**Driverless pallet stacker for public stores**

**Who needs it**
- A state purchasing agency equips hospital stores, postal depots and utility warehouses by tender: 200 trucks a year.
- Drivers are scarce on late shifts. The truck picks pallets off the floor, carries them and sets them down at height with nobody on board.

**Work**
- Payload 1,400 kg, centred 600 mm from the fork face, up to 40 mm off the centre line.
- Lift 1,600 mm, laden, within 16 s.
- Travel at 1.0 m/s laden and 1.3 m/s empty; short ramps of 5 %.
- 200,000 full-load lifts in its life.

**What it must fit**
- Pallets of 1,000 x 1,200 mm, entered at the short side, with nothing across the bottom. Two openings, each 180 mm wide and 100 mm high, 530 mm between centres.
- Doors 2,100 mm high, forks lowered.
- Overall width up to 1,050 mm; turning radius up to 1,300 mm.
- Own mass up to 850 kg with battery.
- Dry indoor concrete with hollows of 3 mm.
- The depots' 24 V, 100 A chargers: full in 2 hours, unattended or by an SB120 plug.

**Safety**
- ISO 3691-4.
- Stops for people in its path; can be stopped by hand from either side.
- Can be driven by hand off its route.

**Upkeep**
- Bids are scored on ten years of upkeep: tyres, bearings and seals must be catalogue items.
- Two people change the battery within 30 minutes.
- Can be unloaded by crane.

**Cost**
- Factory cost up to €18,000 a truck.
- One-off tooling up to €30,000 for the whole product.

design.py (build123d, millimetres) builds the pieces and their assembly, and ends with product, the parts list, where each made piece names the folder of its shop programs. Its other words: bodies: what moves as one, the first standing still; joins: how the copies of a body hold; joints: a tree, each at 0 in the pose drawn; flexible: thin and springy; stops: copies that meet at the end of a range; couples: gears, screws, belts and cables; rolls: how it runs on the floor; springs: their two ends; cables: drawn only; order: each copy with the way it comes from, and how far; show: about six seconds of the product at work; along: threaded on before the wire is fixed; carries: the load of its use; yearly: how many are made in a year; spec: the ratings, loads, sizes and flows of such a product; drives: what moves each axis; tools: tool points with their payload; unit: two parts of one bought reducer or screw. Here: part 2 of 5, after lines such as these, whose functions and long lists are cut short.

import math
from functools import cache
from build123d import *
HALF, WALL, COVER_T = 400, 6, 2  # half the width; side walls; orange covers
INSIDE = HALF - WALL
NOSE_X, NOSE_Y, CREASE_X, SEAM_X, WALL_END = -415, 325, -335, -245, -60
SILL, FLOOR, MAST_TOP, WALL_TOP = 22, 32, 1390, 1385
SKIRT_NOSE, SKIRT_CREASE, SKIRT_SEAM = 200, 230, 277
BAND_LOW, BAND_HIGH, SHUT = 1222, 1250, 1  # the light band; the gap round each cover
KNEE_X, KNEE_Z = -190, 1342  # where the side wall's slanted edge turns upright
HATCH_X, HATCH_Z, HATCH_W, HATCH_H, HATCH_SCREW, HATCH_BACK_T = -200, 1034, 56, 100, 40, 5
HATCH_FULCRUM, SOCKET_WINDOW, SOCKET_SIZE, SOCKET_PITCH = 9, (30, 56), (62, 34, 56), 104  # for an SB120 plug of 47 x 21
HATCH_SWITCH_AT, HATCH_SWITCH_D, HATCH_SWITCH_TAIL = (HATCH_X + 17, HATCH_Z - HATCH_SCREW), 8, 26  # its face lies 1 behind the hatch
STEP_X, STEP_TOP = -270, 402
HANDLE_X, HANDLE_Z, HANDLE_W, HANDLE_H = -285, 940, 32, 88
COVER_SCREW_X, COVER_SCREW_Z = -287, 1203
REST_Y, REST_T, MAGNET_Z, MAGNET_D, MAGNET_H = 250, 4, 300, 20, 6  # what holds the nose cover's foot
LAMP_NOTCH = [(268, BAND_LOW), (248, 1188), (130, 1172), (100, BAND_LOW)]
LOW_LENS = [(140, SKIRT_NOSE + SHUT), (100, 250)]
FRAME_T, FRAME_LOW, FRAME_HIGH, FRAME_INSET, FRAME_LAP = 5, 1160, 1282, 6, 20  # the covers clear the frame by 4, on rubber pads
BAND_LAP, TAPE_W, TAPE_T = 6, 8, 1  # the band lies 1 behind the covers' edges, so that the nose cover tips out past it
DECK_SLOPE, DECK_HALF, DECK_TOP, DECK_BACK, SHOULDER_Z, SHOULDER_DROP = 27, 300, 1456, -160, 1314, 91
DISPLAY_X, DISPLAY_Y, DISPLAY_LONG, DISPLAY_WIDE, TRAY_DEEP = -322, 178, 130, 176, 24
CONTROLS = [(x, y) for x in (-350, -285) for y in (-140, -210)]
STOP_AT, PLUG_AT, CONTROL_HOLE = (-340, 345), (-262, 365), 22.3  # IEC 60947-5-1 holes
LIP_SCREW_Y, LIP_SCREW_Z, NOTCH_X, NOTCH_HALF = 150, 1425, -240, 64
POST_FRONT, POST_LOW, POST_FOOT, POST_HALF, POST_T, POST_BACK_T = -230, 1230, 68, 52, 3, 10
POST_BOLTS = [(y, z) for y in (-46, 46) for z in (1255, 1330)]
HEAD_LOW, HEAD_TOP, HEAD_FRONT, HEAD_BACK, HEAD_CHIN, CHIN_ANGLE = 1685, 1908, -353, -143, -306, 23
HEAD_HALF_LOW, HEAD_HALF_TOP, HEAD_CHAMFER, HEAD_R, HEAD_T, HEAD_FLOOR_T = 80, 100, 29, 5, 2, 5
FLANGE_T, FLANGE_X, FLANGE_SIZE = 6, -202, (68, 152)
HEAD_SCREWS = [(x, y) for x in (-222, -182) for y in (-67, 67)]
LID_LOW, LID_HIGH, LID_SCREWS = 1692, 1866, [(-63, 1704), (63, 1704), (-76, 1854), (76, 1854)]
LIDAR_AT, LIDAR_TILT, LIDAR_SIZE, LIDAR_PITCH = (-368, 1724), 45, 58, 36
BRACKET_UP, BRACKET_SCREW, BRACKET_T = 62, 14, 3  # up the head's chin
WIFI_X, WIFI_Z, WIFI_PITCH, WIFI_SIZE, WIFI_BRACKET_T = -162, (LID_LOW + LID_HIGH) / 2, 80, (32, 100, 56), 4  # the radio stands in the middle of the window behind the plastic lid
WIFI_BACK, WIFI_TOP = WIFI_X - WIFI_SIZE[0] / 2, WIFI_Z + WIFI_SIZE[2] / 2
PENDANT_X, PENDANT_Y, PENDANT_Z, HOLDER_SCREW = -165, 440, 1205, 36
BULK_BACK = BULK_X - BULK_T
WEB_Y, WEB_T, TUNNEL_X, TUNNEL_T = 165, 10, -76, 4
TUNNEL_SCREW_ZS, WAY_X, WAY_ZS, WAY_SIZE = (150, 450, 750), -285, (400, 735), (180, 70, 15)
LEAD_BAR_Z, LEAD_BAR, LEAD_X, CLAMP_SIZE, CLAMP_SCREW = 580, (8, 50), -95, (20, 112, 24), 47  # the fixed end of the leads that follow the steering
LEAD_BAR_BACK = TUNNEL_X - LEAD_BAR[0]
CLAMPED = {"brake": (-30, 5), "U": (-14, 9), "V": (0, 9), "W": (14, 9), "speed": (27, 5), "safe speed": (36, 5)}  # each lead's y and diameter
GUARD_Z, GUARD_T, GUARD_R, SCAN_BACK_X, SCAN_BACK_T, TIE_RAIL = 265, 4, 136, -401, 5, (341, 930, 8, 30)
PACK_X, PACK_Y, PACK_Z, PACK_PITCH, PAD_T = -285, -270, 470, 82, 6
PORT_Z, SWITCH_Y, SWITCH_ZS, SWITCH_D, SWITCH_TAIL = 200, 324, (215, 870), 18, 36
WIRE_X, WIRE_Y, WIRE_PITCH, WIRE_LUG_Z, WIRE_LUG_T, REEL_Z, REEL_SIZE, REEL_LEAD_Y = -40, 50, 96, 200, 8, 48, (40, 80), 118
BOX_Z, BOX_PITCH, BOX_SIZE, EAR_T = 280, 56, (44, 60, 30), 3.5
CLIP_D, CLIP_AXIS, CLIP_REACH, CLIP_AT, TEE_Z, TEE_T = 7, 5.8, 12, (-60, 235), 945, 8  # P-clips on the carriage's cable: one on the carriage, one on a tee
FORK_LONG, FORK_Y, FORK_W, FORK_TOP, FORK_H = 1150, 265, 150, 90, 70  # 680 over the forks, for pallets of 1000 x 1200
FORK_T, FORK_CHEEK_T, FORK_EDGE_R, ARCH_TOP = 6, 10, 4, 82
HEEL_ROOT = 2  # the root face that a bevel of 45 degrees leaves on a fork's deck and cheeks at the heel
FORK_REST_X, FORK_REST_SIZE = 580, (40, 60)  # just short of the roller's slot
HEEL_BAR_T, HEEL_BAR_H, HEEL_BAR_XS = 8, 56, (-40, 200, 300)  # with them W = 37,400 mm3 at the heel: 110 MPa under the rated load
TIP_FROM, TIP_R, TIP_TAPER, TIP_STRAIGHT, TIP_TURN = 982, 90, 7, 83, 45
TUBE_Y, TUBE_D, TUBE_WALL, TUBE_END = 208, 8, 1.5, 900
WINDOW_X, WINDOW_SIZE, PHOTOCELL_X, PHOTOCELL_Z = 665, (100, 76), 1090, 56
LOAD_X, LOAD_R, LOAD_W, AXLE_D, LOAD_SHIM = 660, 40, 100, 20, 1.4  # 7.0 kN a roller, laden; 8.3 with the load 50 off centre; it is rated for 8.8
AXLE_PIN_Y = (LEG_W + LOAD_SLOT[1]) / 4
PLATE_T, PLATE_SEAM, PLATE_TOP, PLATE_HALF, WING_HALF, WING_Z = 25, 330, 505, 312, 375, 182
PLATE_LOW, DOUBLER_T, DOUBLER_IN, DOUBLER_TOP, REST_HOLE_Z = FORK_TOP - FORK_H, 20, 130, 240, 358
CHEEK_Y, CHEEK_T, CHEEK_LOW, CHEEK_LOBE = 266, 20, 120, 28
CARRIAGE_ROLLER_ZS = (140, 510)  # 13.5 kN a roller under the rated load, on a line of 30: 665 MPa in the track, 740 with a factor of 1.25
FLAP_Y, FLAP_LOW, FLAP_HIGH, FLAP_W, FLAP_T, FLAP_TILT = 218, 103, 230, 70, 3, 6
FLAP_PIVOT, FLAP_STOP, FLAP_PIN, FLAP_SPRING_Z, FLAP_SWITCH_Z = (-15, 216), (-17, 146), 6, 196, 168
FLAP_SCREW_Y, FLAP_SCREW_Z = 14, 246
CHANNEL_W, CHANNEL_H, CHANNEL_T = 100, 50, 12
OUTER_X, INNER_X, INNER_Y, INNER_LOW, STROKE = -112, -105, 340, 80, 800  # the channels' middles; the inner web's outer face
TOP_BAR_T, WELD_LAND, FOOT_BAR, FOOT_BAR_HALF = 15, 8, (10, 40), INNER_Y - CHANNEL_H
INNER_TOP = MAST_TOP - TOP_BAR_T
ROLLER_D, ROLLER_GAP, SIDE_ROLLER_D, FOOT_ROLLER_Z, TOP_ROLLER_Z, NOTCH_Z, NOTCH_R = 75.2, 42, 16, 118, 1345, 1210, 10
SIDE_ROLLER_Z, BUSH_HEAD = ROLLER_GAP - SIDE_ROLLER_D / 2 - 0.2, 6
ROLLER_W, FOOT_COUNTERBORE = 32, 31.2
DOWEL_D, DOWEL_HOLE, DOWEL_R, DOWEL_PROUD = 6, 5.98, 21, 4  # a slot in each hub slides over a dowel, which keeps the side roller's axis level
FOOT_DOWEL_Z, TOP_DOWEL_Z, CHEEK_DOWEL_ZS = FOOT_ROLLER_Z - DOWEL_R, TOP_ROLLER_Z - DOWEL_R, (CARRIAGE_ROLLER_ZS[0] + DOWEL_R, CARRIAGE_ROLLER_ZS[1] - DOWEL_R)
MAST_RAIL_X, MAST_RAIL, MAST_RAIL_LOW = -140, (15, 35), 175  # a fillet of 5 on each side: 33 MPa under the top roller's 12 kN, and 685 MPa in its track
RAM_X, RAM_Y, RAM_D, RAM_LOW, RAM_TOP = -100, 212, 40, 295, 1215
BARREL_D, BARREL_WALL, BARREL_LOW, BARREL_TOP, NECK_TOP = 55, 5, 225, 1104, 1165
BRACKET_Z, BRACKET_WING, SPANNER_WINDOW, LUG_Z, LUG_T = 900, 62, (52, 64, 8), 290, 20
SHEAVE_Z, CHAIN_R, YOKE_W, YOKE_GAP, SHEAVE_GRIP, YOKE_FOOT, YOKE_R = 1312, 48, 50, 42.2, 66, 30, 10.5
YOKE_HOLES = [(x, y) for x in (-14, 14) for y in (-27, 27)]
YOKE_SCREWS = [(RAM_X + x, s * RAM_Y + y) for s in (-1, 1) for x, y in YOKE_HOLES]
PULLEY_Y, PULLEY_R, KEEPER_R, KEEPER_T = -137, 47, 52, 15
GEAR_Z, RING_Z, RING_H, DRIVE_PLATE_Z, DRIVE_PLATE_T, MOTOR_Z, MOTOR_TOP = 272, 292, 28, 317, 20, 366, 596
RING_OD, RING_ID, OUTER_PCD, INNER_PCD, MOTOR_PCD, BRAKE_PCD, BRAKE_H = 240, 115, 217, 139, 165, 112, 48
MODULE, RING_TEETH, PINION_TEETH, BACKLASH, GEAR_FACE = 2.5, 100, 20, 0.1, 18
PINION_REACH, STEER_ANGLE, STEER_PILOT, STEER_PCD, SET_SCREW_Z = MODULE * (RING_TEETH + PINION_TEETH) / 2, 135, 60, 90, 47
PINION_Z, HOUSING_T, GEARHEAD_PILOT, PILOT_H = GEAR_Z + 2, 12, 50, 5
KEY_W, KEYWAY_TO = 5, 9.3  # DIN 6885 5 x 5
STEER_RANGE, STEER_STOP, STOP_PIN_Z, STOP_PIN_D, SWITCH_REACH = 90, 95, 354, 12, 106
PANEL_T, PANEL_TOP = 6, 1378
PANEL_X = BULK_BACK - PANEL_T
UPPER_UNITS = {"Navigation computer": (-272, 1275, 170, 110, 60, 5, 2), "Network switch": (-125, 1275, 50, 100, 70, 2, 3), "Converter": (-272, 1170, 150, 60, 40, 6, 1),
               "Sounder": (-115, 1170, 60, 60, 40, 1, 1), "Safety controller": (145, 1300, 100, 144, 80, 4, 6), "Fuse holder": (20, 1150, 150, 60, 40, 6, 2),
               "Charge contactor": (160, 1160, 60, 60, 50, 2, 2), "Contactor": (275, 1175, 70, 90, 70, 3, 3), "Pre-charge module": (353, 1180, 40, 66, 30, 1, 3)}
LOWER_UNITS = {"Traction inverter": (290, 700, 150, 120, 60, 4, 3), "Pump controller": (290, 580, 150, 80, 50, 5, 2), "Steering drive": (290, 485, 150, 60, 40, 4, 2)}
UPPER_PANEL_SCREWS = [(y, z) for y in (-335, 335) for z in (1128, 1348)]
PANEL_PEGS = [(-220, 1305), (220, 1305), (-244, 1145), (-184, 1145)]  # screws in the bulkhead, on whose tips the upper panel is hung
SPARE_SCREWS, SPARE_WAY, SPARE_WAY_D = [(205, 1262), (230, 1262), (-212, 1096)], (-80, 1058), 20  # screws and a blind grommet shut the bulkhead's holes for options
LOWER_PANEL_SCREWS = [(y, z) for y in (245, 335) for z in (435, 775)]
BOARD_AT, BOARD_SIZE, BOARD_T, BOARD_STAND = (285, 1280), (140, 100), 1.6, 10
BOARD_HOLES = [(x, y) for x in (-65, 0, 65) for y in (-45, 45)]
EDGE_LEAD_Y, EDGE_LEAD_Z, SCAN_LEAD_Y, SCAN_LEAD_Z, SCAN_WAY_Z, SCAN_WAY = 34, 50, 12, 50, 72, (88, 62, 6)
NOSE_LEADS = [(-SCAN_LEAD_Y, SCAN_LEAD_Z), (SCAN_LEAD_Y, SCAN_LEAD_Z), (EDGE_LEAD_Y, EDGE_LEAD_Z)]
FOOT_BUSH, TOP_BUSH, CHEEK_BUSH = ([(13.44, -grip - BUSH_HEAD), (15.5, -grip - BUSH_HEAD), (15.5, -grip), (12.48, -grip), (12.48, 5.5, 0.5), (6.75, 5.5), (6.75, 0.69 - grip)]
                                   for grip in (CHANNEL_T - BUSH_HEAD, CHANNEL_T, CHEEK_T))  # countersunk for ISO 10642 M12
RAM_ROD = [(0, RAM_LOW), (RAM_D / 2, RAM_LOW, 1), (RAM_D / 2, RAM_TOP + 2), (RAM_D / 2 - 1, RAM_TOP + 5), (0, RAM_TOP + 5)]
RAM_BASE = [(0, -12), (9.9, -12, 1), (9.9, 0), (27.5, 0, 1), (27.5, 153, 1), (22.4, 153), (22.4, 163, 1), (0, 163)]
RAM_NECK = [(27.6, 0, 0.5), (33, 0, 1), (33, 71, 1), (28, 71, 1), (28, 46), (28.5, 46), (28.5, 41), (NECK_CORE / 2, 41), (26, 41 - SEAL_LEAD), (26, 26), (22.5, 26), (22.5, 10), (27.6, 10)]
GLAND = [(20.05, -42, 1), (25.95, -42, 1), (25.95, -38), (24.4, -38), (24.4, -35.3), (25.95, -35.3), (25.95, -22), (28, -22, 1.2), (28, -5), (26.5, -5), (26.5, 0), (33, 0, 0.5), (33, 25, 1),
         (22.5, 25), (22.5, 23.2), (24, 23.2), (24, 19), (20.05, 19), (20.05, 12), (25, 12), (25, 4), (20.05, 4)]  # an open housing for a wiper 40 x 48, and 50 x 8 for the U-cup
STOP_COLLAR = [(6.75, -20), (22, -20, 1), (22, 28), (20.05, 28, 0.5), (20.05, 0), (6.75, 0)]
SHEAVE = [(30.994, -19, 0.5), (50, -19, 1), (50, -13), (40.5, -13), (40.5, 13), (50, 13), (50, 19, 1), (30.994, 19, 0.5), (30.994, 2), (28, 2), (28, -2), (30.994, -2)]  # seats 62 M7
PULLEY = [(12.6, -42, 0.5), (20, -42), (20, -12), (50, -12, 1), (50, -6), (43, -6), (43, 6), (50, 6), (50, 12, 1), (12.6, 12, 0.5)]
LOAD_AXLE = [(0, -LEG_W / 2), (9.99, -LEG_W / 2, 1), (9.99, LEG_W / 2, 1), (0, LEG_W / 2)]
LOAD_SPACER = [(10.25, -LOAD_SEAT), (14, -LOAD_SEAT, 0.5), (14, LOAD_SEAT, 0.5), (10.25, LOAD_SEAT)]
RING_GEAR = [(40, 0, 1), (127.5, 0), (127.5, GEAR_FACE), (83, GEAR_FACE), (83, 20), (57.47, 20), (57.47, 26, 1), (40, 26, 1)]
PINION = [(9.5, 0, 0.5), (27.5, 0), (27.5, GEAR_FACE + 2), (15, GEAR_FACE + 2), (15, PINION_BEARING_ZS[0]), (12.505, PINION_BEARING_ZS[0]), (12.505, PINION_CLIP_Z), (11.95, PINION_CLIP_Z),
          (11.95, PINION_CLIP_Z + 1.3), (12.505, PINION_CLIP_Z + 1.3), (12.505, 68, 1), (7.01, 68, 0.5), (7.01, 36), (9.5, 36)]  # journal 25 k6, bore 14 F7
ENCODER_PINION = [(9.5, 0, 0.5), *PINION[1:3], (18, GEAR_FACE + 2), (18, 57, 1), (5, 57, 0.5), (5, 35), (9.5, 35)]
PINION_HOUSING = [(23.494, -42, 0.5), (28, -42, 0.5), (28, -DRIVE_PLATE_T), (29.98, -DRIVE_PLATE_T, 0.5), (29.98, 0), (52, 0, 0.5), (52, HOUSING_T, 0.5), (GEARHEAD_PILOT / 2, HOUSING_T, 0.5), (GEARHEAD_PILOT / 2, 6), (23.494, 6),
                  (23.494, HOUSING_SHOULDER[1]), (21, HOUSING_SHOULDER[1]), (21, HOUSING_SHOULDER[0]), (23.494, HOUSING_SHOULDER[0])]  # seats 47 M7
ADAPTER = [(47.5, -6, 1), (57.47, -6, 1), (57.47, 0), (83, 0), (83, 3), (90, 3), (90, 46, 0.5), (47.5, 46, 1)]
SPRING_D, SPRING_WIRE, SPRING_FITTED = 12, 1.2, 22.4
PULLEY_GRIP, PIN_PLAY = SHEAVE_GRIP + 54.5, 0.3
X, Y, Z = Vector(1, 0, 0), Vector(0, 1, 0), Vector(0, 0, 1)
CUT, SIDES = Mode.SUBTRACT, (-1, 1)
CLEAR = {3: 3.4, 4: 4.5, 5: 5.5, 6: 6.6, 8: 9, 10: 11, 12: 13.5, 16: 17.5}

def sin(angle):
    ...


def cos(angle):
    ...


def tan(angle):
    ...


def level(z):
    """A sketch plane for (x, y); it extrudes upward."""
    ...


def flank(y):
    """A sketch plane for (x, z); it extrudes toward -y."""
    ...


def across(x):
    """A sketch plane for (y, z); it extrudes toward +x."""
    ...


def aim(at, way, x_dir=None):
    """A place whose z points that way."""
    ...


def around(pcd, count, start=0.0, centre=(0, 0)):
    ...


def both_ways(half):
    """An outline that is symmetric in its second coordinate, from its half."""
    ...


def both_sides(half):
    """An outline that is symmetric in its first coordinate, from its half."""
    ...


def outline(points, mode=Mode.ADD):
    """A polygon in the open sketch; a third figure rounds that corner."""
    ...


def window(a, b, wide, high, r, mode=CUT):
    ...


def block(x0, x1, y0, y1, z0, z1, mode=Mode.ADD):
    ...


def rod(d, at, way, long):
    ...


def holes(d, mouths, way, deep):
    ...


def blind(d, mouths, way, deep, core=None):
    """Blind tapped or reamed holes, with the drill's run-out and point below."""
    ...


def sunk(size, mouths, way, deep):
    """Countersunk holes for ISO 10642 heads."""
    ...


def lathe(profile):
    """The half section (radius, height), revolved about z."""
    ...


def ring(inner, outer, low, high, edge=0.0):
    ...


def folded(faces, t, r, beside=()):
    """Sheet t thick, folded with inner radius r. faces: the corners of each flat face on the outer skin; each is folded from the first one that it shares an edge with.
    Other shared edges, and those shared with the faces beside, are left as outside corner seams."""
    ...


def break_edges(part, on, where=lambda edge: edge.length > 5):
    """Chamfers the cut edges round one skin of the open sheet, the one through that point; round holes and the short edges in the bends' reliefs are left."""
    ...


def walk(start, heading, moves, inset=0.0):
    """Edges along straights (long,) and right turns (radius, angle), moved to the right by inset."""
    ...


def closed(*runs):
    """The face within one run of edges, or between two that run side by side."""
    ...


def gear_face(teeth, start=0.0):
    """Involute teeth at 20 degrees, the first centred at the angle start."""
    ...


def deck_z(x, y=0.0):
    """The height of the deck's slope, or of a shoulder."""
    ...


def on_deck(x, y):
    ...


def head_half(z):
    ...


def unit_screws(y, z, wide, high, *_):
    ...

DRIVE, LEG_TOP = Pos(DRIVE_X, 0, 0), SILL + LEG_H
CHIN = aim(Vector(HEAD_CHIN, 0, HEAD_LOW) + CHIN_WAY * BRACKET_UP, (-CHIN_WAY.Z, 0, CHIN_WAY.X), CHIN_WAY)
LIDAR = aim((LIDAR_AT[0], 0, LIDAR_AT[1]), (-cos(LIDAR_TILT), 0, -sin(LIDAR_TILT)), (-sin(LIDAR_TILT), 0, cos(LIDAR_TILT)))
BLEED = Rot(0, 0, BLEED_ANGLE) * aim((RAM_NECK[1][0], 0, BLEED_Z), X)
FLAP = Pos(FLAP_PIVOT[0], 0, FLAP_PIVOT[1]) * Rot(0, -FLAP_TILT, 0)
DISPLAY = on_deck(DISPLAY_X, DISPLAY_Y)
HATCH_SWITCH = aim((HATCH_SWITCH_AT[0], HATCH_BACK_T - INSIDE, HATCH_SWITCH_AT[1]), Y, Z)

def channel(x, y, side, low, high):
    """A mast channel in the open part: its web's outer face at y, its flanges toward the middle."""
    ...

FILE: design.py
@cache
def make_hatch_back():
    wide, high = HATCH_W / 2 + 2, HATCH_H / 2 + 12
    half = [(wide, high, 4), (-HATCH_FULCRUM, high), (-HATCH_FULCRUM, SOCKET_WINDOW[1] / 2), (SOCKET_WINDOW[0] / 2, SOCKET_WINDOW[1] / 2, 2)]
    with BuildPart() as back:  # open toward the nose: a finger on that edge tips the unscrewed hatch out
        with BuildSketch(flank(HATCH_BACK_T - INSIDE)):
            outline([(HATCH_X + x, HATCH_Z + z, *r) for x, z, *r in both_ways(half)])
        extrude(amount=HATCH_BACK_T)
        holes(4, [(HATCH_X, -INSIDE, HATCH_Z + side * z) for side in SIDES for z in (HATCH_SCREW, SOCKET_PITCH / 2)], Y, HATCH_BACK_T)
        holes(HATCH_SWITCH_D, [HATCH_SWITCH.position], -Y, HATCH_BACK_T)  # M8 x 1
    return back.part


# Covers
def wrap(nose, corner, sides):
    """The faces of a cover that wraps the nose: nose (y, z), corner (heights at the nose's edge, then at the crease), sides (x, z) for -y and +y."""
    corners = [[(NOSE_X, s * NOSE_Y, corner[0]), (NOSE_X, s * NOSE_Y, corner[1]), (CREASE_X, s * HALF, corner[3]), (CREASE_X, s * HALF, corner[2])] for s in SIDES]
    return [[(NOSE_X, y, z) for y, z in nose], *corners, *([(x, s * HALF, z) for x, z in side] for s, side in zip(SIDES, sides))]


def hoop(inset, low, high, end, tabs=()):
    """The faces of a strip that wraps the nose, so far inside the covers' outer face, and ends at that x."""
    turn = math.degrees(math.atan2(HALF - NOSE_Y, CREASE_X - NOSE_X))
    x, y = NOSE_X + inset, NOSE_Y - inset * tan(45 - turn / 2)
    plan = [(x, y), (CREASE_X + inset * tan(turn / 2), HALF - inset), (end, HALF - inset)]
    flanks = [[(u, s * v, z) for (u, v), z in ((a, low), (b, low), (b, high), (a, high))] for a, b in zip(plan, plan[1:]) for s in SIDES]
    return [[(x, v, z) for v, z in both_sides([(y, high), (y, low), *tabs])], *flanks]


@cache
def make_nose_cover():
    low, crease, edge = SKIRT_NOSE + SHUT, SKIRT_CREASE + SHUT, SEAM_X - SHUT
    nose = both_sides([(NOSE_Y, low), (NOSE_Y, BAND_LOW), *LAMP_NOTCH])
    side = [(edge, BAND_LOW), (CREASE_X, BAND_LOW), (CREASE_X, crease)]
    step = [(STEP_X - SHUT, SKIRT_SEAM - 12), (STEP_X - SHUT, STEP_TOP + SHUT), (edge, STEP_TOP + SHUT)]
    with BuildPart() as cover:
        add(folded(wrap(nose, (low, BAND_LOW, crease, BAND_LOW), [side + [(edge, SKIRT_SEAM + SHUT)], side + step]), COVER_T, 2))
        break_edges(cover, (NOSE_X, 0, HANDLE_Z))
        with BuildSketch(flank(0)):
            window(HANDLE_X, HANDLE_Z, HANDLE_W + 0.6, HANDLE_H + 0.6, 2, Mode.ADD)
            with Locations((COVER_SCREW_X, COVER_SCREW_Z)):
                Circle(CLEAR[5] / 2)
        extrude(amount=HALF, both=True, mode=CUT)
        with BuildSketch(across(NOSE_X)):
            window(0, 226, 170, 24, 4, Mode.ADD)  # behind the low lens
            with Locations((0, COVER_SCREW_Z)):
                Circle(CLEAR[5] / 2)
        extrude(amount=COVER_T, mode=CUT)
    return cover.part


@cache
def make_cover_rest():
    x = NOSE_X + COVER_T
    with BuildPart() as rest:  # slides on to the skirt's edge
        with BuildSketch(flank(REST_T / 2)):
            outline([(x, SKIRT_NOSE), (x + 8, SKIRT_NOSE), (x + 20, SKIRT_NOSE + 5), (x + 20, SKIRT_NOSE + 15), (x + 4, SKIRT_NOSE + 40), (x, SKIRT_NOSE + 40)])
        extrude(amount=REST_T)
    return rest.part


@cache
def make_light_band():
    tabs = [(y + k * BAND_LAP, z - BAND_LAP) for (y, z), k in zip(LAMP_NOTCH, (1, 1, -1, -1))]
    with BuildPart() as band:
        add(folded(hoop(FRAME_INSET - TAPE_T - COVER_T, BAND_LOW - BAND_LAP, BAND_HIGH + BAND_LAP, SEAM_X - SHUT, tabs), COVER_T, 2 * FRAME_T + TAPE_T))
    return band.part


@cache
def make_band_tape():
    with BuildPart() as tape:
        add(folded(hoop(FRAME_INSET - TAPE_T, -TAPE_W / 2, TAPE_W / 2, SEAM_X - SHUT), TAPE_T, 2 * FRAME_T))
    return tape.part


@cache
def make_low_lens():
    with BuildPart() as lens:
        with BuildSketch(across(NOSE_X)):
            outline(both_sides(LOW_LENS))
        extrude(amount=-1)
    return lens.part


def top_skirt_faces():
    edge, crease = deck_z(NOSE_X, NOSE_Y), deck_z(CREASE_X, HALF)
    nose = both_sides([(NOSE_Y, BAND_HIGH), (NOSE_Y, edge), (DECK_HALF, deck_z(NOSE_X))])
    side = [(CREASE_X, crease), (CREASE_X, BAND_HIGH), (SEAM_X - SHUT, BAND_HIGH), (KNEE_X - SHUT, KNEE_Z), (KNEE_X - SHUT, deck_z(KNEE_X - SHUT, HALF))]
    return wrap(nose, (BAND_HIGH, edge, BAND_HIGH, crease), [side, side])


def deck_faces():
    ridge_x = CREASE_X + (DECK_TOP - deck_z(CREASE_X)) * cos(DECK_SLOPE) / sin(DECK_SLOPE)
    back_y = DECK_HALF + (deck_z(DECK_BACK) - DECK_TOP) * (HALF - DECK_HALF) / SHOULDER_DROP
    spot = lambda x, y: (x, y, deck_z(x, y))
    notch = [(ridge_x, NOTCH_HALF), (NOTCH_X, NOTCH_HALF)]
    faces = [[spot(*p) for p in both_ways([(NOSE_X, DECK_HALF), (ridge_x, DECK_HALF), *notch])]]
    for s in SIDES:
        faces.append([spot(x, s * y) for x, y in [(NOSE_X, DECK_HALF), (NOSE_X, NOSE_Y), (CREASE_X, HALF), (DECK_BACK, HALF), (DECK_BACK, back_y), (ridge_x, DECK_HALF)]])
        faces.append([(x, s * y, DECK_TOP) for x, y in [(ridge_x, DECK_HALF), (DECK_BACK, back_y), (DECK_BACK, NOTCH_HALF), notch[0]]])
        faces.append([(DECK_BACK, s * y, z) for y, z in [(back_y, DECK_TOP), (HALF, deck_z(DECK_BACK, HALF)), (NOTCH_HALF, deck_z(DECK_BACK, HALF)), (NOTCH_HALF, DECK_TOP)]])
    return [faces[k] for k in (0, 2, 5, 3, 6, 1, 4)]


@cache
def make_top_skirt():
    with BuildPart() as skirt:
        add(folded(top_skirt_faces(), COVER_T, 2, deck_faces()))
        break_edges(skirt, (NOSE_X, 0, SHOULDER_Z), lambda edge: edge.length > 5 and ((at := edge @ 0.5).X < NOSE_X + COVER_T or at.Z < deck_z(at.X, at.Y) - 5))  # the shoulders' seams are welded and dressed
    return skirt.part


@cache
def make_deck():
    with BuildPart() as deck:
        add(folded(deck_faces(), COVER_T, 2, top_skirt_faces()))
        for x, y in [*CONTROLS, STOP_AT, (STOP_AT[0], -STOP_AT[1]), PLUG_AT]:
            add(on_deck(x, y) * rod(CONTROL_HOLE, (0, 0, 1), -Z, 5), mode=CUT)
        with BuildSketch(Plane(DISPLAY)):
            RectangleRounded(DISPLAY_LONG - 4, DISPLAY_WIDE - 4, 3)
        extrude(amount=3, both=True, mode=CUT)
        with BuildSketch(across(DECK_BACK)):
            with Locations(*[(side * LIP_SCREW_Y, LIP_SCREW_Z) for side in SIDES]):
                SlotOverall(CLEAR[5] + 4, CLEAR[5])
        extrude(amount=-COVER_T, mode=CUT)
        break_edges(deck, on_deck(DISPLAY_X, 0).position, lambda edge: edge.length > 40)
    return deck.part


@cache
def make_display_tray():
    a, b, low = DISPLAY_LONG / 2, DISPLAY_WIDE / 2, -TRAY_DEEP - COVER_T
    floor = [(a, b), (-a, b), (-a, -b), (a, -b)]
    with BuildPart() as tray:
        add(folded([[(*p, low) for p in floor], *([(*p, low), (*q, low), (*q, -COVER_T), (*p, -COVER_T)] for p, q in zip(floor, floor[1:] + floor[:1]))], COVER_T, 2))
        block(-40, 40, -60, 60, low, low + COVER_T, CUT)
        holes(CLEAR[4], [(0, side * 70, low) for side in SIDES], Z, COVER_T)
    return tray.part


@cache
def make_upstand():
    with BuildPart() as upstand:
        with BuildSketch(across(NOTCH_X + 1)):
            outline(both_sides([(NOTCH_HALF, deck_z(NOTCH_X) - 6), (NOTCH_HALF, DECK_TOP + 4), (NOTCH_HALF - 6, DECK_TOP + 10)]))
        extrude(amount=COVER_T)
    return upstand.part


@cache
def make_control_holder():
    half, x = 55, PENDANT_X
    with BuildPart() as holder:
        add(folded([[(x - half, HALF, PENDANT_Z - 58), (x + half, HALF, PENDANT_Z - 58), (x + half, HALF, PENDANT_Z), (x - half, HALF, PENDANT_Z)],
                    [(x - half, HALF, PENDANT_Z), (x + half, HALF, PENDANT_Z), (x + half, HALF + 72, PENDANT_Z), (x - half, HALF + 72, PENDANT_Z)]], 3, 3))
        with BuildSketch(level(PENDANT_Z)):
            window(x, PENDANT_Y, 78, 46, 6, Mode.ADD)
        extrude(amount=-3, mode=CUT)
        holes(CLEAR[5], [(x + k * HOLDER_SCREW, HALF, PENDANT_Z - 45) for k in SIDES], Y, 3)
    return holder.part


# Post and head
@cache
def make_post():
    high, back = HEAD_LOW - FLANGE_T, BULK_BACK - POST_BACK_T
    edge = lambda x, s: [(x, s * POST_FOOT, POST_LOW), (x, s * POST_HALF, high)]
    with BuildPart() as post:
        add(folded([edge(POST_FRONT, -1) + edge(POST_FRONT, 1)[::-1], *(edge(POST_FRONT, s) + edge(back, s)[::-1] for s in SIDES)], POST_T, 3))
        block(POST_FRONT, back, -POST_FOOT, POST_FOOT, high, high + 1, CUT)
    return post.part


@cache
def make_post_back():
    with BuildPart() as back:
        with BuildSketch(across(BULK_BACK - POST_BACK_T)):
            outline(both_sides([(POST_FOOT, POST_LOW), (POST_HALF, HEAD_LOW - FLANGE_T)]))
        extrude(amount=POST_BACK_T)
        break_edges(back, (BULK_BACK, 0, DECK_TOP))
        holes(8, [(BULK_BACK, y, z) for y, z in POST_BOLTS], -X, POST_BACK_T)
    return back.part


@cache
def make_post_flange():
    with BuildPart() as flange:
        with BuildSketch(level(HEAD_LOW - FLANGE_T)):
            window(FLANGE_X, 0, *FLANGE_SIZE, 6, Mode.ADD)
            window(FLANGE_X, 0, 36, 70, 8)
        extrude(amount=FLANGE_T)
        holes(CLEAR[5], [(*p, HEAD_LOW) for p in HEAD_SCREWS], -Z, FLANGE_T)
    return flange.part


def head_line(inset):
    """The head from the side: up the chin, over the top and down the back."""
    chin, brow, bend = (HEAD_CHIN - HEAD_FRONT) / sin(CHIN_ANGLE), HEAD_R * tan(CHIN_ANGLE / 2), HEAD_R * tan(45 / 2)
    high = HEAD_TOP - HEAD_LOW - HEAD_CHAMFER - bend
    corner = [(HEAD_R, 45), (HEAD_CHAMFER / cos(45) - 2 * bend,), (HEAD_R, 45)]
    moves = [(chin - brow,), (HEAD_R, CHIN_ANGLE), (high - chin * cos(CHIN_ANGLE) - brow,), *corner, (HEAD_BACK - HEAD_FRONT - 2 * (HEAD_CHAMFER + bend),), *corner, (high,)]
    return walk((HEAD_CHIN, HEAD_LOW), 90 + CHIN_ANGLE, moves, inset)


@cache
def make_head_hood():
    with BuildPart() as hood:
        with BuildSketch(flank(0)):
            add(closed(head_line(0), head_line(HEAD_T)))
        extrude(amount=HEAD_HALF_TOP, both=True)
        with BuildSketch(across(HEAD_FRONT - 1)):
            outline(both_sides([(head_half(z) - HEAD_T - 0.05, z) for z in (HEAD_LOW - 1, HEAD_TOP + 1)]))
        extrude(amount=HEAD_BACK - HEAD_FRONT + 2, mode=Mode.INTERSECT)
        with BuildSketch(across(HEAD_BACK)):
            window(0, (LID_LOW + LID_HIGH) / 2, 112, LID_HIGH - LID_LOW - 44, 8, Mode.ADD)  # behind the lid
        extrude(amount=-HEAD_T, mode=CUT)
        holes(6, [(HEAD_BACK, *p) for p in LID_SCREWS], -X, HEAD_T)  # for DIN 929 M4 weld nuts
        holes(CLEAR[4], [(CHIN * Pos(0, side * BRACKET_SCREW, 0)).position for side in SIDES], -Plane(CHIN).z_dir, HEAD_T)
        holes(12, [CHIN.position], -Plane(CHIN).z_dir, HEAD_T)  # for the lidar's cable
    return hood.part


@cache
def make_head_cheek():
    with BuildPart() as cheek:
        with BuildSketch(flank(HEAD_T / 2)):
            with Locations((0, -(HEAD_LOW + HEAD_TOP) / 2)):
                add(closed(head_line(0)))
        extrude(amount=HEAD_T)
    return cheek.part

@cache
def make_head_floor():
    with BuildPart() as floor:
        with BuildSketch(level(HEAD_LOW)):
            outline(both_ways([(x, HEAD_HALF_LOW - HEAD_T - 0.05) for x in (HEAD_BACK - HEAD_T, HEAD_CHIN + HEAD_T - 0.1)]))
            window(FLANGE_X, 0, 26, 60, 8)
        extrude(amount=HEAD_FLOOR_T)
        holes(5, [(*p, HEAD_LOW) for p in HEAD_SCREWS], Z, HEAD_FLOOR_T)
        holes(CLEAR[4], [(WIFI_X, side * WIFI_PITCH / 2, HEAD_LOW) for side in SIDES], Z, HEAD_FLOOR_T)
    return floor.part


@cache
def make_head_lid():
    with BuildPart() as lid:  # of plastic, as a window for the radio
        with BuildSketch(across(HEAD_BACK)):
            outline(both_sides([(head_half(z) - 7, z, 5) for z in (LID_LOW, LID_HIGH)]))
        extrude(amount=HEAD_T)
        holes(CLEAR[4], [(HEAD_BACK, *p) for p in LID_SCREWS], X, HEAD_T)
    return lid.part


@cache
def make_radio_bracket():
    back, low, half = WIFI_BACK - WIFI_BRACKET_T, HEAD_LOW + HEAD_FLOOR_T, WIFI_SIZE[1] / 2
    with BuildPart() as bracket:  # it goes in through the window with the radio on it, and is screwed from under the floor
        add(folded([[(back, y, z) for y, z in both_sides([(half, low), (half, WIFI_Z + 10)])], [(x, y, low) for x, y in both_ways([(back, half), (WIFI_X + 10, half)])]], WIFI_BRACKET_T, WIFI_BRACKET_T))
        holes(CLEAR[4], [(back, side * WIFI_PITCH / 2, WIFI_Z) for side in SIDES], X, WIFI_BRACKET_T)
        holes(4, [(WIFI_X, side * WIFI_PITCH / 2, low) for side in SIDES], Z, WIFI_BRACKET_T)
    return bracket.part


def lidar_screws():
    """Where the lidar's side screws lie, in the bracket's own (x, z)."""
    return [((p := (CHIN.inverse() * LIDAR * Pos(side * LIDAR_PITCH / 2, 0, 12)).position).X, p.Z) for side in SIDES]


@cache
def make_lidar_bracket():
    half, (low, high) = LIDAR_SIZE / 2 + BRACKET_T, lidar_screws()
    cheek = [(-14, 0), (14, 0), (14, 14), (high[0] + 8, high[1] - 4), (high[0] + 4, high[1] + 9), (low[0] - 9, low[1] + 7), (low[0] - 7, low[1] - 8), (-4, 32), (-14, 14)]
    with BuildPart() as bracket:
        add(folded([[(-14, -half, 0), (14, -half, 0), (14, half, 0), (-14, half, 0)], *([(x, s * half, z) for x, z in cheek] for s in SIDES)], BRACKET_T, 3))
        holes(CLEAR[4], [(0, side * BRACKET_SCREW, 0) for side in SIDES], Z, BRACKET_T)
        holes(12, [(0, 0, 0)], Z, BRACKET_T)
        holes(CLEAR[4], [(x, half, z) for x, z in (low, high)], -Y, 2 * half)
    return bracket.part


# Inner mast and rams
def inner_channel(side):
    with BuildPart() as part:
        channel(INNER_X, INNER_Y, side, INNER_LOW, INNER_TOP)
        holes(25, [(OUTER_X, side * INNER_Y, FOOT_ROLLER_Z)], -side * Y, CHANNEL_T)
        holes(FOOT_COUNTERBORE, [(OUTER_X, side * (INNER_Y - CHANNEL_T), FOOT_ROLLER_Z)], side * Y, BUSH_HEAD)
        holes(DOWEL_HOLE, [(OUTER_X, side * INNER_Y, FOOT_DOWEL_Z)], -side * Y, CHANNEL_T)
    return part.part


@cache
def make_near_inner_channel():
    return inner_channel(-1)


@cache
def make_far_inner_channel():
    return inner_channel(1)


@cache
def make_mast_rail():
    with BuildPart() as rail:  # the top roller runs on it, 5 off the web and so clear of the weld
        with BuildSketch(level(MAST_RAIL_LOW)):
            Rectangle(*MAST_RAIL)
        extrude(amount=INNER_TOP - MAST_RAIL_LOW)
    return rail.part


@cache
def make_foot_bar():
    with BuildPart() as bar:
        with BuildSketch(flank(FOOT_BAR_HALF)):
            Rectangle(*FOOT_BAR)
        extrude(amount=2 * FOOT_BAR_HALF)
    return bar.part


@cache
def make_top_bar():
    front, back, end = INNER_X + CHANNEL_W / 2, INNER_X - CHANNEL_W / 2, INNER_Y - WELD_LAND
    with BuildPart() as bar:  # its ends stand back from the channels' faces, for a fillet all round
        with BuildSketch(level(INNER_TOP)):
            outline(both_ways([(front + 3, 275), (front - WELD_LAND, 286), (front - WELD_LAND, end, 3), (back + WELD_LAND, end, 3), (back + WELD_LAND, 275), (back + 27, 255)]))
        extrude(amount=TOP_BAR_T)
        sunk(6, [(*p, MAST_TOP) for p in YOKE_SCREWS], -Z, TOP_BAR_T)
    return bar.part


@cache
def make_cable_keeper():
    with BuildPart() as keeper:  # 2 over the pulley's flanges, so that a slack cable stays in the groove
        with BuildSketch(flank(PULLEY_Y + KEEPER_T / 2)):
            outline([(RAM_X + x, z) for x, z in both_sides([(24, INNER_TOP), (46, INNER_TOP - 12), (46, SHEAVE_Z + 34)])])
            with Locations((RAM_X, SHEAVE_Z)):
                Circle(KEEPER_R, mode=CUT)
        extrude(amount=KEEPER_T)
    return keeper.part


@cache
def make_foot_bush():
    with BuildPart() as bush:  # its head lies flush in the web, so that the carriage's lower roller comes down beside it
        add(lathe(FOOT_BUSH))
    return bush.part


@cache
def make_top_bush():
    with BuildPart() as bush:  # its head lies flush in the side wall; its spigot takes the roller's 12 kN
        add(lathe(TOP_BUSH))
    return bush.part


@cache
def make_cheek_bush():
    with BuildPart() as bush:  # its spigot takes a carriage roller's 13.5 kN; the screw's 45 kN keep the hub's face shut, which needs 31
        add(lathe(CHEEK_BUSH))
    return bush.part


@cache
def make_ram_base():
    with BuildPart() as base:
        add(lathe(RAM_BASE))
        port = PORT_Z - LEG_TOP
        block(-BARREL_D, 2 - BARREL_D / 2, -15, 15, port - 14, port + 14, CUT)  # the seal's flat
        add(lathe([(0, port - 5), (3.5, port - 3), (3.5, RAM_BASE[-1][1]), (0, RAM_BASE[-1][1])]), mode=CUT)
        add(aim((2 - BARREL_D / 2, 0, port), X) * lathe([(0, 0), (7, 0), (7, 14), (6.25, 14), (6.25, 27), (0, 30.75)]), mode=CUT)  # M14 x 1.5, ISO 9974
    return base.part


@cache
def make_ram_barrel():
    with BuildPart() as barrel:
        with BuildSketch(level(BARREL_LOW)):
            Circle(BARREL_D / 2)
            Circle(BARREL_D / 2 - BARREL_WALL, mode=CUT)
        extrude(amount=BARREL_TOP - BARREL_LOW)
    return barrel.part


@cache
def make_ram_neck():
    with BuildPart() as neck:  # M56 x 2 inside; the edges of the O-ring's lead-in are rounded by polishing
        add(lathe(RAM_NECK))
        holes(8, [BLEED.position], -Plane(BLEED).z_dir, 13)  # M8 x 1, to let the air out
    return neck.part


@cache
def make_gland():
    with BuildPart() as gland:  # M56 x 2; grooves for O-ring, U-cup and wiper
        add(lathe(GLAND))
        holes(4.5, [(side * 29, 0, 25) for side in SIDES], -Z, 6)  # for the pin spanner
    return gland.part


@cache
def make_ram():
    with BuildPart() as ram:  # hard chromed bar, with a lead-in for the seals
        add(lathe(RAM_ROD))
        blind(12, [(0, 0, RAM_LOW)], Z, 24)
        blind(12, [(0, 0, RAM_TOP + 5)], -Z, 24)
    return ram.part


@cache
def make_stop_collar():
    with BuildPart() as collar:
        add(lathe(STOP_COLLAR))
    return collar.part


@cache
def make_yoke():
    half, high = SHEAVE_GRIP / 2, INNER_TOP - RAM_TOP
    with BuildPart() as yoke:
        with BuildSketch(across(-YOKE_W / 2)):
            outline(both_sides([(half, 0), (half, high)]))
            window(0, YOKE_FOOT + high / 2, YOKE_GAP, high, YOKE_R)
        extrude(amount=YOKE_W)
        holes(25, [(0, half, SHEAVE_Z - RAM_TOP)], -Y, 2 * half)
        holes(RAM_D + 0.1, [(0, 0, 0)], Z, 5)
        holes(CLEAR[12], [(0, 0, 0)], Z, YOKE_FOOT)
        blind(6, [(*p, high) for p in YOKE_HOLES], -Z, 13)
    return yoke.part


@cache
def make_sheave():
    with BuildPart() as sheave:
        add(lathe(SHEAVE))
    return sheave.part


def pin_profile(grip):
    """A headed pin of 25 with a groove for a DIN 471 circlip."""
    groove = grip + PIN_PLAY
    return [(0, -4), (16, -4, 1), (16, 0), (12.49, 0), (12.49, groove), (11.95, groove), (11.95, groove + 1.3), (12.49, groove + 1.3), (12.49, grip + 4.5, 1), (0, grip + 4.5)]


@cache
def make_sheave_pin():
    with BuildPart() as pin:
        add(lathe(pin_profile(SHEAVE_GRIP)))
    return pin.part


@cache
def make_pulley_pin():
    with BuildPart() as pin:
        add(lathe(pin_profile(PULLEY_GRIP)))
    return pin.part


@cache
def make_cable_pulley():
    with BuildPart() as pulley:
        add(lathe(PULLEY))
    return pulley.part


# Carriage and forks
def leg_arch():
    """The opening that lets the carriage down over a leg."""
    inner = FORK_W / 2 - FORK_CHEEK_T
    return [(FORK_Y - inner, PLATE_LOW), (FORK_Y - inner, ARCH_TOP, 5), (FORK_Y + inner, ARCH_TOP, 5), (FORK_Y + inner, PLATE_LOW)]


@cache
def make_carriage_plate():
    with BuildPart() as plate:
        with BuildSketch(across(-PLATE_T)):
            half = [*leg_arch(), (WING_HALF, PLATE_LOW, 5), (WING_HALF, WING_Z, 20), (PLATE_HALF, PLATE_SEAM - 20, 20), (PLATE_HALF, PLATE_SEAM)]
            outline(both_sides(half))
            for side in SIDES:
                window(side * FLAP_Y, (FLAP_LOW + FLAP_HIGH) / 2, FLAP_W + 10, FLAP_HIGH - FLAP_LOW + 7, 3)
        extrude(amount=PLATE_T)
        blind(5, [(-PLATE_T, side * FLAP_Y + k * FLAP_SCREW_Y, FLAP_SCREW_Z) for side in SIDES for k in SIDES], X, 9)
        blind(5, [(-PLATE_T, CLIP_AT[0] - CLIP_REACH, CLIP_AT[1])], X, 9)
        blind(4, [(-PLATE_T, 0, BOX_Z + side * BOX_PITCH / 2) for side in SIDES], X, 8)
    return plate.part


@cache
def make_heel_doubler():
    edge, cheek, ear = WING_HALF - 7, CHEEK_Y + CHEEK_T, FLAP_Y - FLAP_W / 2 - 11
    with BuildPart() as doubler:  # takes the fork's 4.2 kN m round the leg to the carriage's cheek, and up past the flap's window on both sides
        with BuildSketch(across(-DOUBLER_T / 2)):
            outline([(DOUBLER_IN, PLATE_LOW), *leg_arch(), (edge, PLATE_LOW), (edge, WING_Z - 2, 15), (edge - 30, DOUBLER_TOP, 10), (cheek, DOUBLER_TOP), (cheek, CHEEK_LOW),
                     (ear, CHEEK_LOW, 10), (ear, DOUBLER_TOP, 10), (DOUBLER_IN, DOUBLER_TOP, 10)])
        extrude(amount=DOUBLER_T)
    return doubler.part


@cache
def make_heel_bar():
    (back, taper, tip), top = HEEL_BAR_XS, PLATE_LOW + HEEL_BAR_H
    with BuildPart() as bar:  # welded along the inside of a fork's cheek, and on through the arch of plate and doubler as a tongue
        with BuildSketch(flank(HEEL_BAR_T / 2)):
            outline([(back, PLATE_LOW), (taper, PLATE_LOW), (tip, top - 12, 4), (tip, top, 4), (back, top)])
        extrude(amount=HEEL_BAR_T)
    return bar.part


@cache
def make_back_rest():
    with BuildPart() as plate:
        with BuildSketch(across(-PLATE_T)):
            outline([(-PLATE_HALF, PLATE_SEAM + 1), (PLATE_HALF, PLATE_SEAM + 1), (PLATE_HALF, PLATE_TOP, 5), (-PLATE_HALF, PLATE_TOP, 5)])
        extrude(amount=PLATE_T)
        holes(10, [(0, side * (CHEEK_Y + CHEEK_T / 2), REST_HOLE_Z) for side in SIDES], -X, PLATE_T)  # for the welding jig's pins
    return plate.part


@cache
def make_carriage_cheek():
    low, high, back = CARRIAGE_ROLLER_ZS[0] - CHEEK_LOBE, CARRIAGE_ROLLER_ZS[1] + CHEEK_LOBE, INNER_X - 35
    with BuildPart() as cheek:  # a lobe for each roller: one over the back rest, one down behind the foot bar
        with BuildSketch(flank(CHEEK_T / 2)):
            outline([(-PLATE_T, CHEEK_LOW), (-PLATE_T, PLATE_TOP - 5), (INNER_X + 56, PLATE_TOP - 5, 10), (INNER_X + 18, high, 20), (back, high, 20),
                     (back, low, 20), (INNER_X + 24, low, 10), (INNER_X + 32, CHEEK_LOW)])
        extrude(amount=CHEEK_T)
        holes(25, [(INNER_X, CHEEK_T / 2, z) for z in CARRIAGE_ROLLER_ZS], -Y, CHEEK_T)
        holes(DOWEL_HOLE, [(INNER_X, CHEEK_T / 2, z) for z in CHEEK_DOWEL_ZS], -Y, CHEEK_T)
    return cheek.part


@cache
def make_chain_lug():
    with BuildPart() as lug:
        with BuildSketch(level(LUG_Z)):
            outline([(-PLATE_T, -30), (-PLATE_T, 30), (RAM_X + 37, 18, 4), (RAM_X + 37, -18, 4)])
        extrude(amount=LUG_T)
        holes(CLEAR[12], [(RAM_X + CHAIN_R, 0, LUG_Z)], Z, LUG_T)
    return lug.part


@cache
def make_wire_lug():
    with BuildPart() as lug:  # the height encoder's wire ends on the carriage, so that forks which hang up are seen
        with BuildSketch(level(WIRE_LUG_Z)):
            outline([(-PLATE_T, WIRE_Y - 12), (-PLATE_T, WIRE_Y + 12), (WIRE_X - 10, WIRE_Y + 12, 6), (WIRE_X - 10, WIRE_Y - 12, 6)])
        extrude(amount=WIRE_LUG_T)
        holes(5, [(WIRE_X, WIRE_Y, WIRE_LUG_Z)], Z, WIRE_LUG_T)
    return lug.part


def fork_line(inset):
    """One side of the fork, seen from above."""
    return walk((0, FORK_W / 2), 0, [(TIP_FROM,), (TIP_R, TIP_TAPER), (TIP_STRAIGHT,), (TIP_R, TIP_TURN)], inset)


def fork_plate():
    side = fork_line(0)
    end = side[-1] @ 1
    with BuildPart() as fork:
        with BuildSketch(level(FORK_TOP)):
            add(Face(Wire([*side, *(e.mirror(Plane.XZ) for e in side), Edge.make_three_point_arc((end.X, -end.Y), (FORK_LONG, 0), end), Edge.make_line((0, FORK_W / 2), (0, -FORK_W / 2))])))
            window(WINDOW_X, 0, *WINDOW_SIZE, 5)
        extrude(amount=-FORK_T)
        fillet([e for e in fork.faces().sort_by(Axis.Z)[-1].outer_wire().edges() if e.center().X > 0], FORK_EDGE_R)
    return fork.part


@cache
def make_fork():
    under, bevel = FORK_TOP - FORK_T, FORK_T - HEEL_ROOT
    with BuildPart() as fork:  # deck and cheeks are welded right through to the carriage plate: from the bevel, ground flush, then outside with a fillet of 6, its toes ground and crack-tested
        add(fork_plate())
        with BuildSketch(flank(FORK_W / 2)):
            outline([(0, under), (bevel, under), (0, under + bevel)])
        extrude(amount=FORK_W, mode=CUT)
    return fork.part


def cheek_strip():
    high = FORK_H - FORK_T
    with BuildPart() as cheek:
        with BuildSketch(level(-high / 2)):
            add(closed(fork_line(0), fork_line(FORK_CHEEK_T)))
        extrude(amount=high)
    return cheek.part


@cache
def make_fork_cheek():
    inside, bevel = FORK_W / 2 - FORK_CHEEK_T, FORK_CHEEK_T - HEEL_ROOT
    with BuildPart() as cheek:
        add(cheek_strip())
        for inset in (0, FORK_CHEEK_T):
            break_edges(cheek, (TIP_FROM / 2, FORK_W / 2 - inset, 0))
        with BuildSketch(level(0)):  # the heel weld's bevel; that weld is finished before the heel bar covers it
            outline([(0, inside), (bevel, inside), (0, inside + bevel)])
        extrude(amount=FORK_H / 2, both=True, mode=CUT)
    return cheek.part


@cache
def make_fork_rest():
    with BuildPart() as rest:  # lands on the leg, so that the deck stays 4 over the load roller and the lead tube 4 over the leg whatever the mast's play
        with BuildSketch(level(LEG_TOP)):
            window(FORK_REST_X, 0, *FORK_REST_SIZE, 5, Mode.ADD)
        extrude(amount=FORK_TOP - FORK_T - LEG_TOP)
    return rest.part


@cache
def make_lead_tube():
    with BuildPart() as tube:
        with BuildSketch(across(0)):
            Circle(TUBE_D / 2)
            Circle(TUBE_D / 2 - TUBE_WALL, mode=CUT)
        extrude(amount=TUBE_END)
    return tube.part


@cache
def make_photocell_lug():
    with BuildPart() as lug:
        with BuildSketch(across(PHOTOCELL_X - 6)):
            outline([(-20, FORK_TOP - FORK_T), (20, FORK_TOP - FORK_T), (20, PHOTOCELL_Z - 18, 6), (-20, PHOTOCELL_Z - 18, 6)])
        extrude(amount=6)
        holes(18, [(PHOTOCELL_X, 0, PHOTOCELL_Z)], -X, 6)  # M18 x 1
    return lug.part


@cache
def make_heel_flap():
    """About its pivot, hanging straight."""
    half, top, low, face = FLAP_W / 2, FLAP_HIGH - FLAP_PIVOT[1], FLAP_LOW - FLAP_PIVOT[1], 14
    rest = (FLAP.inverse() * Pos(FLAP_STOP[0], 0, FLAP_STOP[1])).position
    ends = Vector(rest.X, rest.Z), Vector(FLAP_STOP) - Vector(FLAP_PIVOT)
    front = both_sides([(half - 10, top), (half - 10, top - 4), (half, top - 4), (half, low + 22), (half - 12, low + 22), (half - 12, low + 14), (half, low + 14), (half, low + 5), (half - 5, low)])
    with BuildPart() as flap:
        add(folded([[(face, y, z) for y, z in front], *([(face, s * half, top - 4), (face, s * half, low + 22), (-19, s * half, low + 22), (-19, s * half, -50), (-9, s * half, top - 4)] for s in SIDES)], FLAP_T, 3))
        holes(FLAP_PIN + 0.1, [(0, half, 0)], -Y, FLAP_W)
        with BuildSketch(flank(half)):  # the stop pin's slot
            SlotCenterPoint((ends[0] + ends[1]) / 2, ends[1] + (ends[0] - ends[1]).normalized() * 0.2, FLAP_PIN + 0.5)
        extrude(amount=FLAP_W, mode=CUT)
    return flap.part


@cache
def make_flap_holder():
    half, back = FLAP_W / 2 - FLAP_T - 0.3, -PLATE_T - FLAP_T
    low, high = FLAP_STOP[1] - 14, FLAP_PIVOT[1] + 9
    plate = both_sides([(half, low), (half, high), (22, high), (22, FLAP_SCREW_Z + 8)])
    leg = [(back, low), (back, high), (FLAP_PIVOT[0] + 7, high), (FLAP_PIVOT[0] + 7, low)]
    with BuildPart() as holder:
        add(folded([[(back, y, z) for y, z in plate], *([(x, s * half, z) for x, z in leg] for s in SIDES)], FLAP_T, 3))
        holes(FLAP_PIN + 0.1, [(x, half, z) for x, z in (FLAP_PIVOT, FLAP_STOP)], -Y, 2 * half)
        holes(CLEAR[5], [(back, k * FLAP_SCREW_Y, FLAP_SCREW_Z) for k in SIDES], X, FLAP_T)
        holes(12, [(back, 0, FLAP_SWITCH_Z)], X, FLAP_T)  # M12 x 1
        holes(CLEAR[5], [(back, 0, FLAP_SPRING_Z)], X, FLAP_T)
    return holder.part


@cache
def make_flap_spring():
    with BuildPart() as spring:
        add(ring(SPRING_D - 2 * SPRING_WIRE, SPRING_D, 0, SPRING_FITTED))
    return spring.part


@cache
def make_load_axle():
    with BuildPart() as axle:
        add(lathe(LOAD_AXLE))
        holes(5, [(0, -AXLE_D / 2, AXLE_PIN_Y)], Y, AXLE_D)
    return axle.part


@cache
def make_load_spacer():
    with BuildPart() as spacer:
        add(lathe(LOAD_SPACER))
    return spacer.part


# Drive and steering
@cache
def make_ring_gear():
    with BuildPart() as gear:
        with BuildSketch():
            add(gear_face(RING_TEETH, 180 / RING_TEETH))
        extrude(amount=RING_GEAR[-1][1])
        add(lathe([(r + 1 if r > 100 else r, *rest) for r, *rest in RING_GEAR]), mode=Mode.INTERSECT)
        holes(CLEAR[8], [(*p, RING_Z - GEAR_Z) for p in around(INNER_PCD, 8, 22.5)], -Z, RING_Z - GEAR_Z)
    return gear.part


def pinion(profile):
    with BuildPart() as gear:
        with BuildSketch():
            add(gear_face(PINION_TEETH, 180 / PINION_TEETH))
        extrude(amount=max(p[1] for p in profile))
        add(lathe([(r + 1 if r > 20 else r, *rest) for r, *rest in profile]), mode=Mode.INTERSECT)
    return gear.part


@cache
def make_steering_pinion():
    with BuildPart() as gear:  # cut on a hollow shaft that runs in bearings of its own: the gearhead gives it torque only
        add(pinion(PINION))
        block(0, KEYWAY_TO, -KEY_W / 2, KEY_W / 2, PINION[-1][1], PINION[-3][1], CUT)  # the keyway
    return gear.part


@cache
def make_pinion_housing():
    with BuildPart() as housing:  # piloted in the drive plate; it centres the gearhead
        add(lathe(PINION_HOUSING))
        holes(CLEAR[6], [(0, side * STEER_PCD / 2, 0) for side in SIDES], Z, HOUSING_T)
    return housing.part


@cache
def make_encoder_pinion():
    hub = ENCODER_PINION[3][0]
    with BuildPart() as gear:  # its long hub reaches up to the encoder's shaft
        add(pinion(ENCODER_PINION))
        holes(6, [(hub, 0, SET_SCREW_Z)], -X, hub)
    return gear.part


@cache
def make_motor_adapter():
    high = MOTOR_Z - RING_Z - RING_H
    with BuildPart() as adapter:
        add(lathe(ADAPTER))
        holes(CLEAR[8], [(*p, high) for p in around(INNER_PCD, 8, 22.5)], -Z, high)
        holes(14, [(*p, high) for p in around(INNER_PCD, 8, 22.5)], -Z, high - 20)
        blind(8, [(*p, high) for p in around(MOTOR_PCD, 4, 45)], -Z, 18)
        blind(11.97, [(90, 0, STOP_PIN_Z - RING_Z - RING_H)], -X, 18, 11.8)  # the stop pin is pressed in
    return adapter.part


@cache
def make_pump_pad():
    with BuildPart() as pad:  # stands the tank off the web
        with BuildSketch(flank(-WEB_Y - WEB_T)):
            window(PACK_X, PACK_Z, 124, 56, 5, Mode.ADD)
        extrude(amount=PAD_T)
        holes(CLEAR[10], [(PACK_X + side * PACK_PITCH / 2, -WEB_Y - WEB_T, PACK_Z) for side in SIDES], -Y, PAD_T)
    return pad.part


# Electrics
def panel(points, units, screws):
    with BuildPart() as part:
        with BuildSketch(across(PANEL_X)):
            outline(points)
        extrude(amount=PANEL_T)
        holes(CLEAR[6], [(PANEL_X, y, z) for y, z in screws], X, PANEL_T)
        holes(4, [(PANEL_X, y, z) for unit in units.values() for y, z in unit_screws(*unit)], X, PANEL_T)
    return part.part


@cache
def make_upper_panel():
    with BuildPart() as part:
        add(panel(both_sides([(385, 1116), (385, PANEL_TOP), (POST_FOOT + 6, PANEL_TOP), (POST_FOOT + 6, POST_LOW - 6)]), UPPER_UNITS, UPPER_PANEL_SCREWS))
        holes(3, [(PANEL_X, BOARD_AT[0] + u, BOARD_AT[1] + v) for u, v in BOARD_HOLES], X, PANEL_T)
        holes(CLEAR[6], [(PANEL_X, y, z) for y, z in PANEL_PEGS + SPARE_SCREWS[:2]], X, PANEL_T)
    return part.part


@cache
def make_lower_panel():
    return panel([(200, 422, 4), (380, 422, 4), (380, 787, 4), (200, 787, 4)], LOWER_UNITS, LOWER_PANEL_SCREWS)


@cache
def make_output_board():
    with BuildPart() as board:
        with BuildSketch():
            Rectangle(*BOARD_SIZE)
            with Locations(*BOARD_HOLES):
                Circle(1.6, mode=CUT)
        extrude(amount=BOARD_T)
    return board.part


# Standard parts
def socket_head(profile, key, top, deep):
    with BuildPart() as screw:
        add(lathe(profile))
        with BuildSketch(level(top)):
            RegularPolygon(key / 2, 6, major_radius=False)
        extrude(amount=-deep, mode=CUT)
    return screw.part


@cache
def make_cap_screw(d, long):
    head, key = {3: (5.5, 2.5), 4: (7, 3), 5: (8.5, 4), 6: (10, 5), 8: (13, 6), 10: (16, 8), 12: (18, 10)}[d]
    return socket_head([(0, -long), (d / 2, -long, 0.1 * d), (d / 2, 0), (head / 2, 0), (head / 2, d, 0.1 * d), (0, d)], key, d, 0.55 * d)


@cache
def make_button_screw(d, long):
    head, key = {3: (5.7, 2), 4: (7.6, 2.5), 5: (9.5, 3), 6: (10.5, 4), 8: (14, 5)}[d]
    return socket_head([(0, -long), (d / 2, -long, 0.1 * d), (d / 2, 0), (head / 2, 0), (head / 2, 0.1 * d), (0.42 * head, 0.32 * d), (0.27 * head, 0.55 * d), (0, 0.55 * d)], key, 0.55 * d, 0.35 * d)


@cache
def make_sunk_screw(d, long):
    return socket_head([(0, -long), (d / 2, -long, 0.1 * d), (d / 2, -0.62 * d), (1.12 * d, 0), (0, 0)], {4: 2.5, 6: 4, 8: 5, 12: 8}[d], 0, 0.44 * d)


@cache
def make_set_screw(d, long):
    return socket_head([(0, -long), (d / 2, -long, 0.1 * d), (d / 2, 0), (0, 0)], d / 2, 0, d / 2)


@cache
def make_bleed_screw():
    with BuildPart() as screw:
        add(lathe([(0, -8), (4, -8, 0.8), (4, 1), (0, 1)]))
        with BuildSketch(level(1)):
            RegularPolygon(6.5, 6, major_radius=False)
        extrude(amount=6)
    return screw.part


@cache
def make_nut(d, flats, high):
    with BuildPart() as nut:
        with BuildSketch():
            RegularPolygon(flats / 2, 6, major_radius=False)
            Circle(d / 2, mode=CUT)
        extrude(amount=high)
    return nut.part


@cache
def make_grommet(bore, hole, sheet):
    r, half = hole / 2, sheet / 2
    with BuildPart() as grommet:
        add(lathe([(bore / 2, -half - 2), (r, -half - 2), (r + 1, -half - 0.5), (r + 1, -half), (r, -half), (r, half), (r + 2, half), (r + 2, half + 2, 1), (bore / 2, half + 2)]))
    return grommet.part

def oblong_grommet(long, high, r, sheet):
    with BuildPart() as grommet:
        with BuildSketch():
            RectangleRounded(long + 4, high + 4, r + 2)
            RectangleRounded(long - 4, high - 4, r - 2, mode=CUT)
        extrude(amount=sheet / 2 + 2, both=True)
        with BuildSketch():
            RectangleRounded(long + 8, high + 8, r + 4)
            RectangleRounded(long, high, r, mode=CUT)
        extrude(amount=sheet / 2, both=True, mode=CUT)
    return grommet.part


@cache
def make_oblong_grommet():
    return oblong_grommet(*WAY_SIZE, WEB_T)


@cache
def make_membrane_grommet():
    long, high, r = SCAN_WAY
    with BuildPart() as grommet:  # slit from each lead upward
        add(oblong_grommet(*SCAN_WAY, SCAN_BACK_T))
        with BuildSketch():
            RectangleRounded(long - 2, high - 2, r - 1)
            for y, z in NOSE_LEADS:
                with Locations((y, z - SCAN_WAY_Z)):
                    Circle(3.2, mode=CUT)
                    Rectangle(0.5, 42, align=(Align.CENTER, Align.MIN), mode=CUT)
        extrude(amount=0.75, both=True)
    return grommet.part


@cache
def make_lead_clamp():
    deep, long, high = CLAMP_SIZE
    with BuildPart() as clamp:
        block(LEAD_BAR_BACK - deep, LEAD_BAR_BACK, -long / 2, long / 2, LEAD_BAR_Z - high / 2, LEAD_BAR_Z + high / 2)
        for y, d in CLAMPED.values():
            holes(d + 0.2, [(LEAD_X, y, LEAD_BAR_Z - high / 2)], Z, high)
        holes(CLEAR[5], [(LEAD_BAR_BACK, side * CLAMP_SCREW, LEAD_BAR_Z) for side in SIDES], -X, deep)
    return clamp.part


@cache
def make_p_clip():
    with BuildPart() as clip:
        with BuildSketch(flank(6)):
            outline([(0, 0), (CLIP_REACH + 6, 0), (CLIP_REACH + 6, 1.8), (0, 1.8)])
            with Locations((0, CLIP_AXIS)):
                Circle(CLIP_AXIS - 0.1)
                Circle(CLIP_D / 2, mode=CUT)
        extrude(amount=12)
        holes(5.3, [(CLIP_REACH, 0, 0)], Z, 2)
    return clip.part
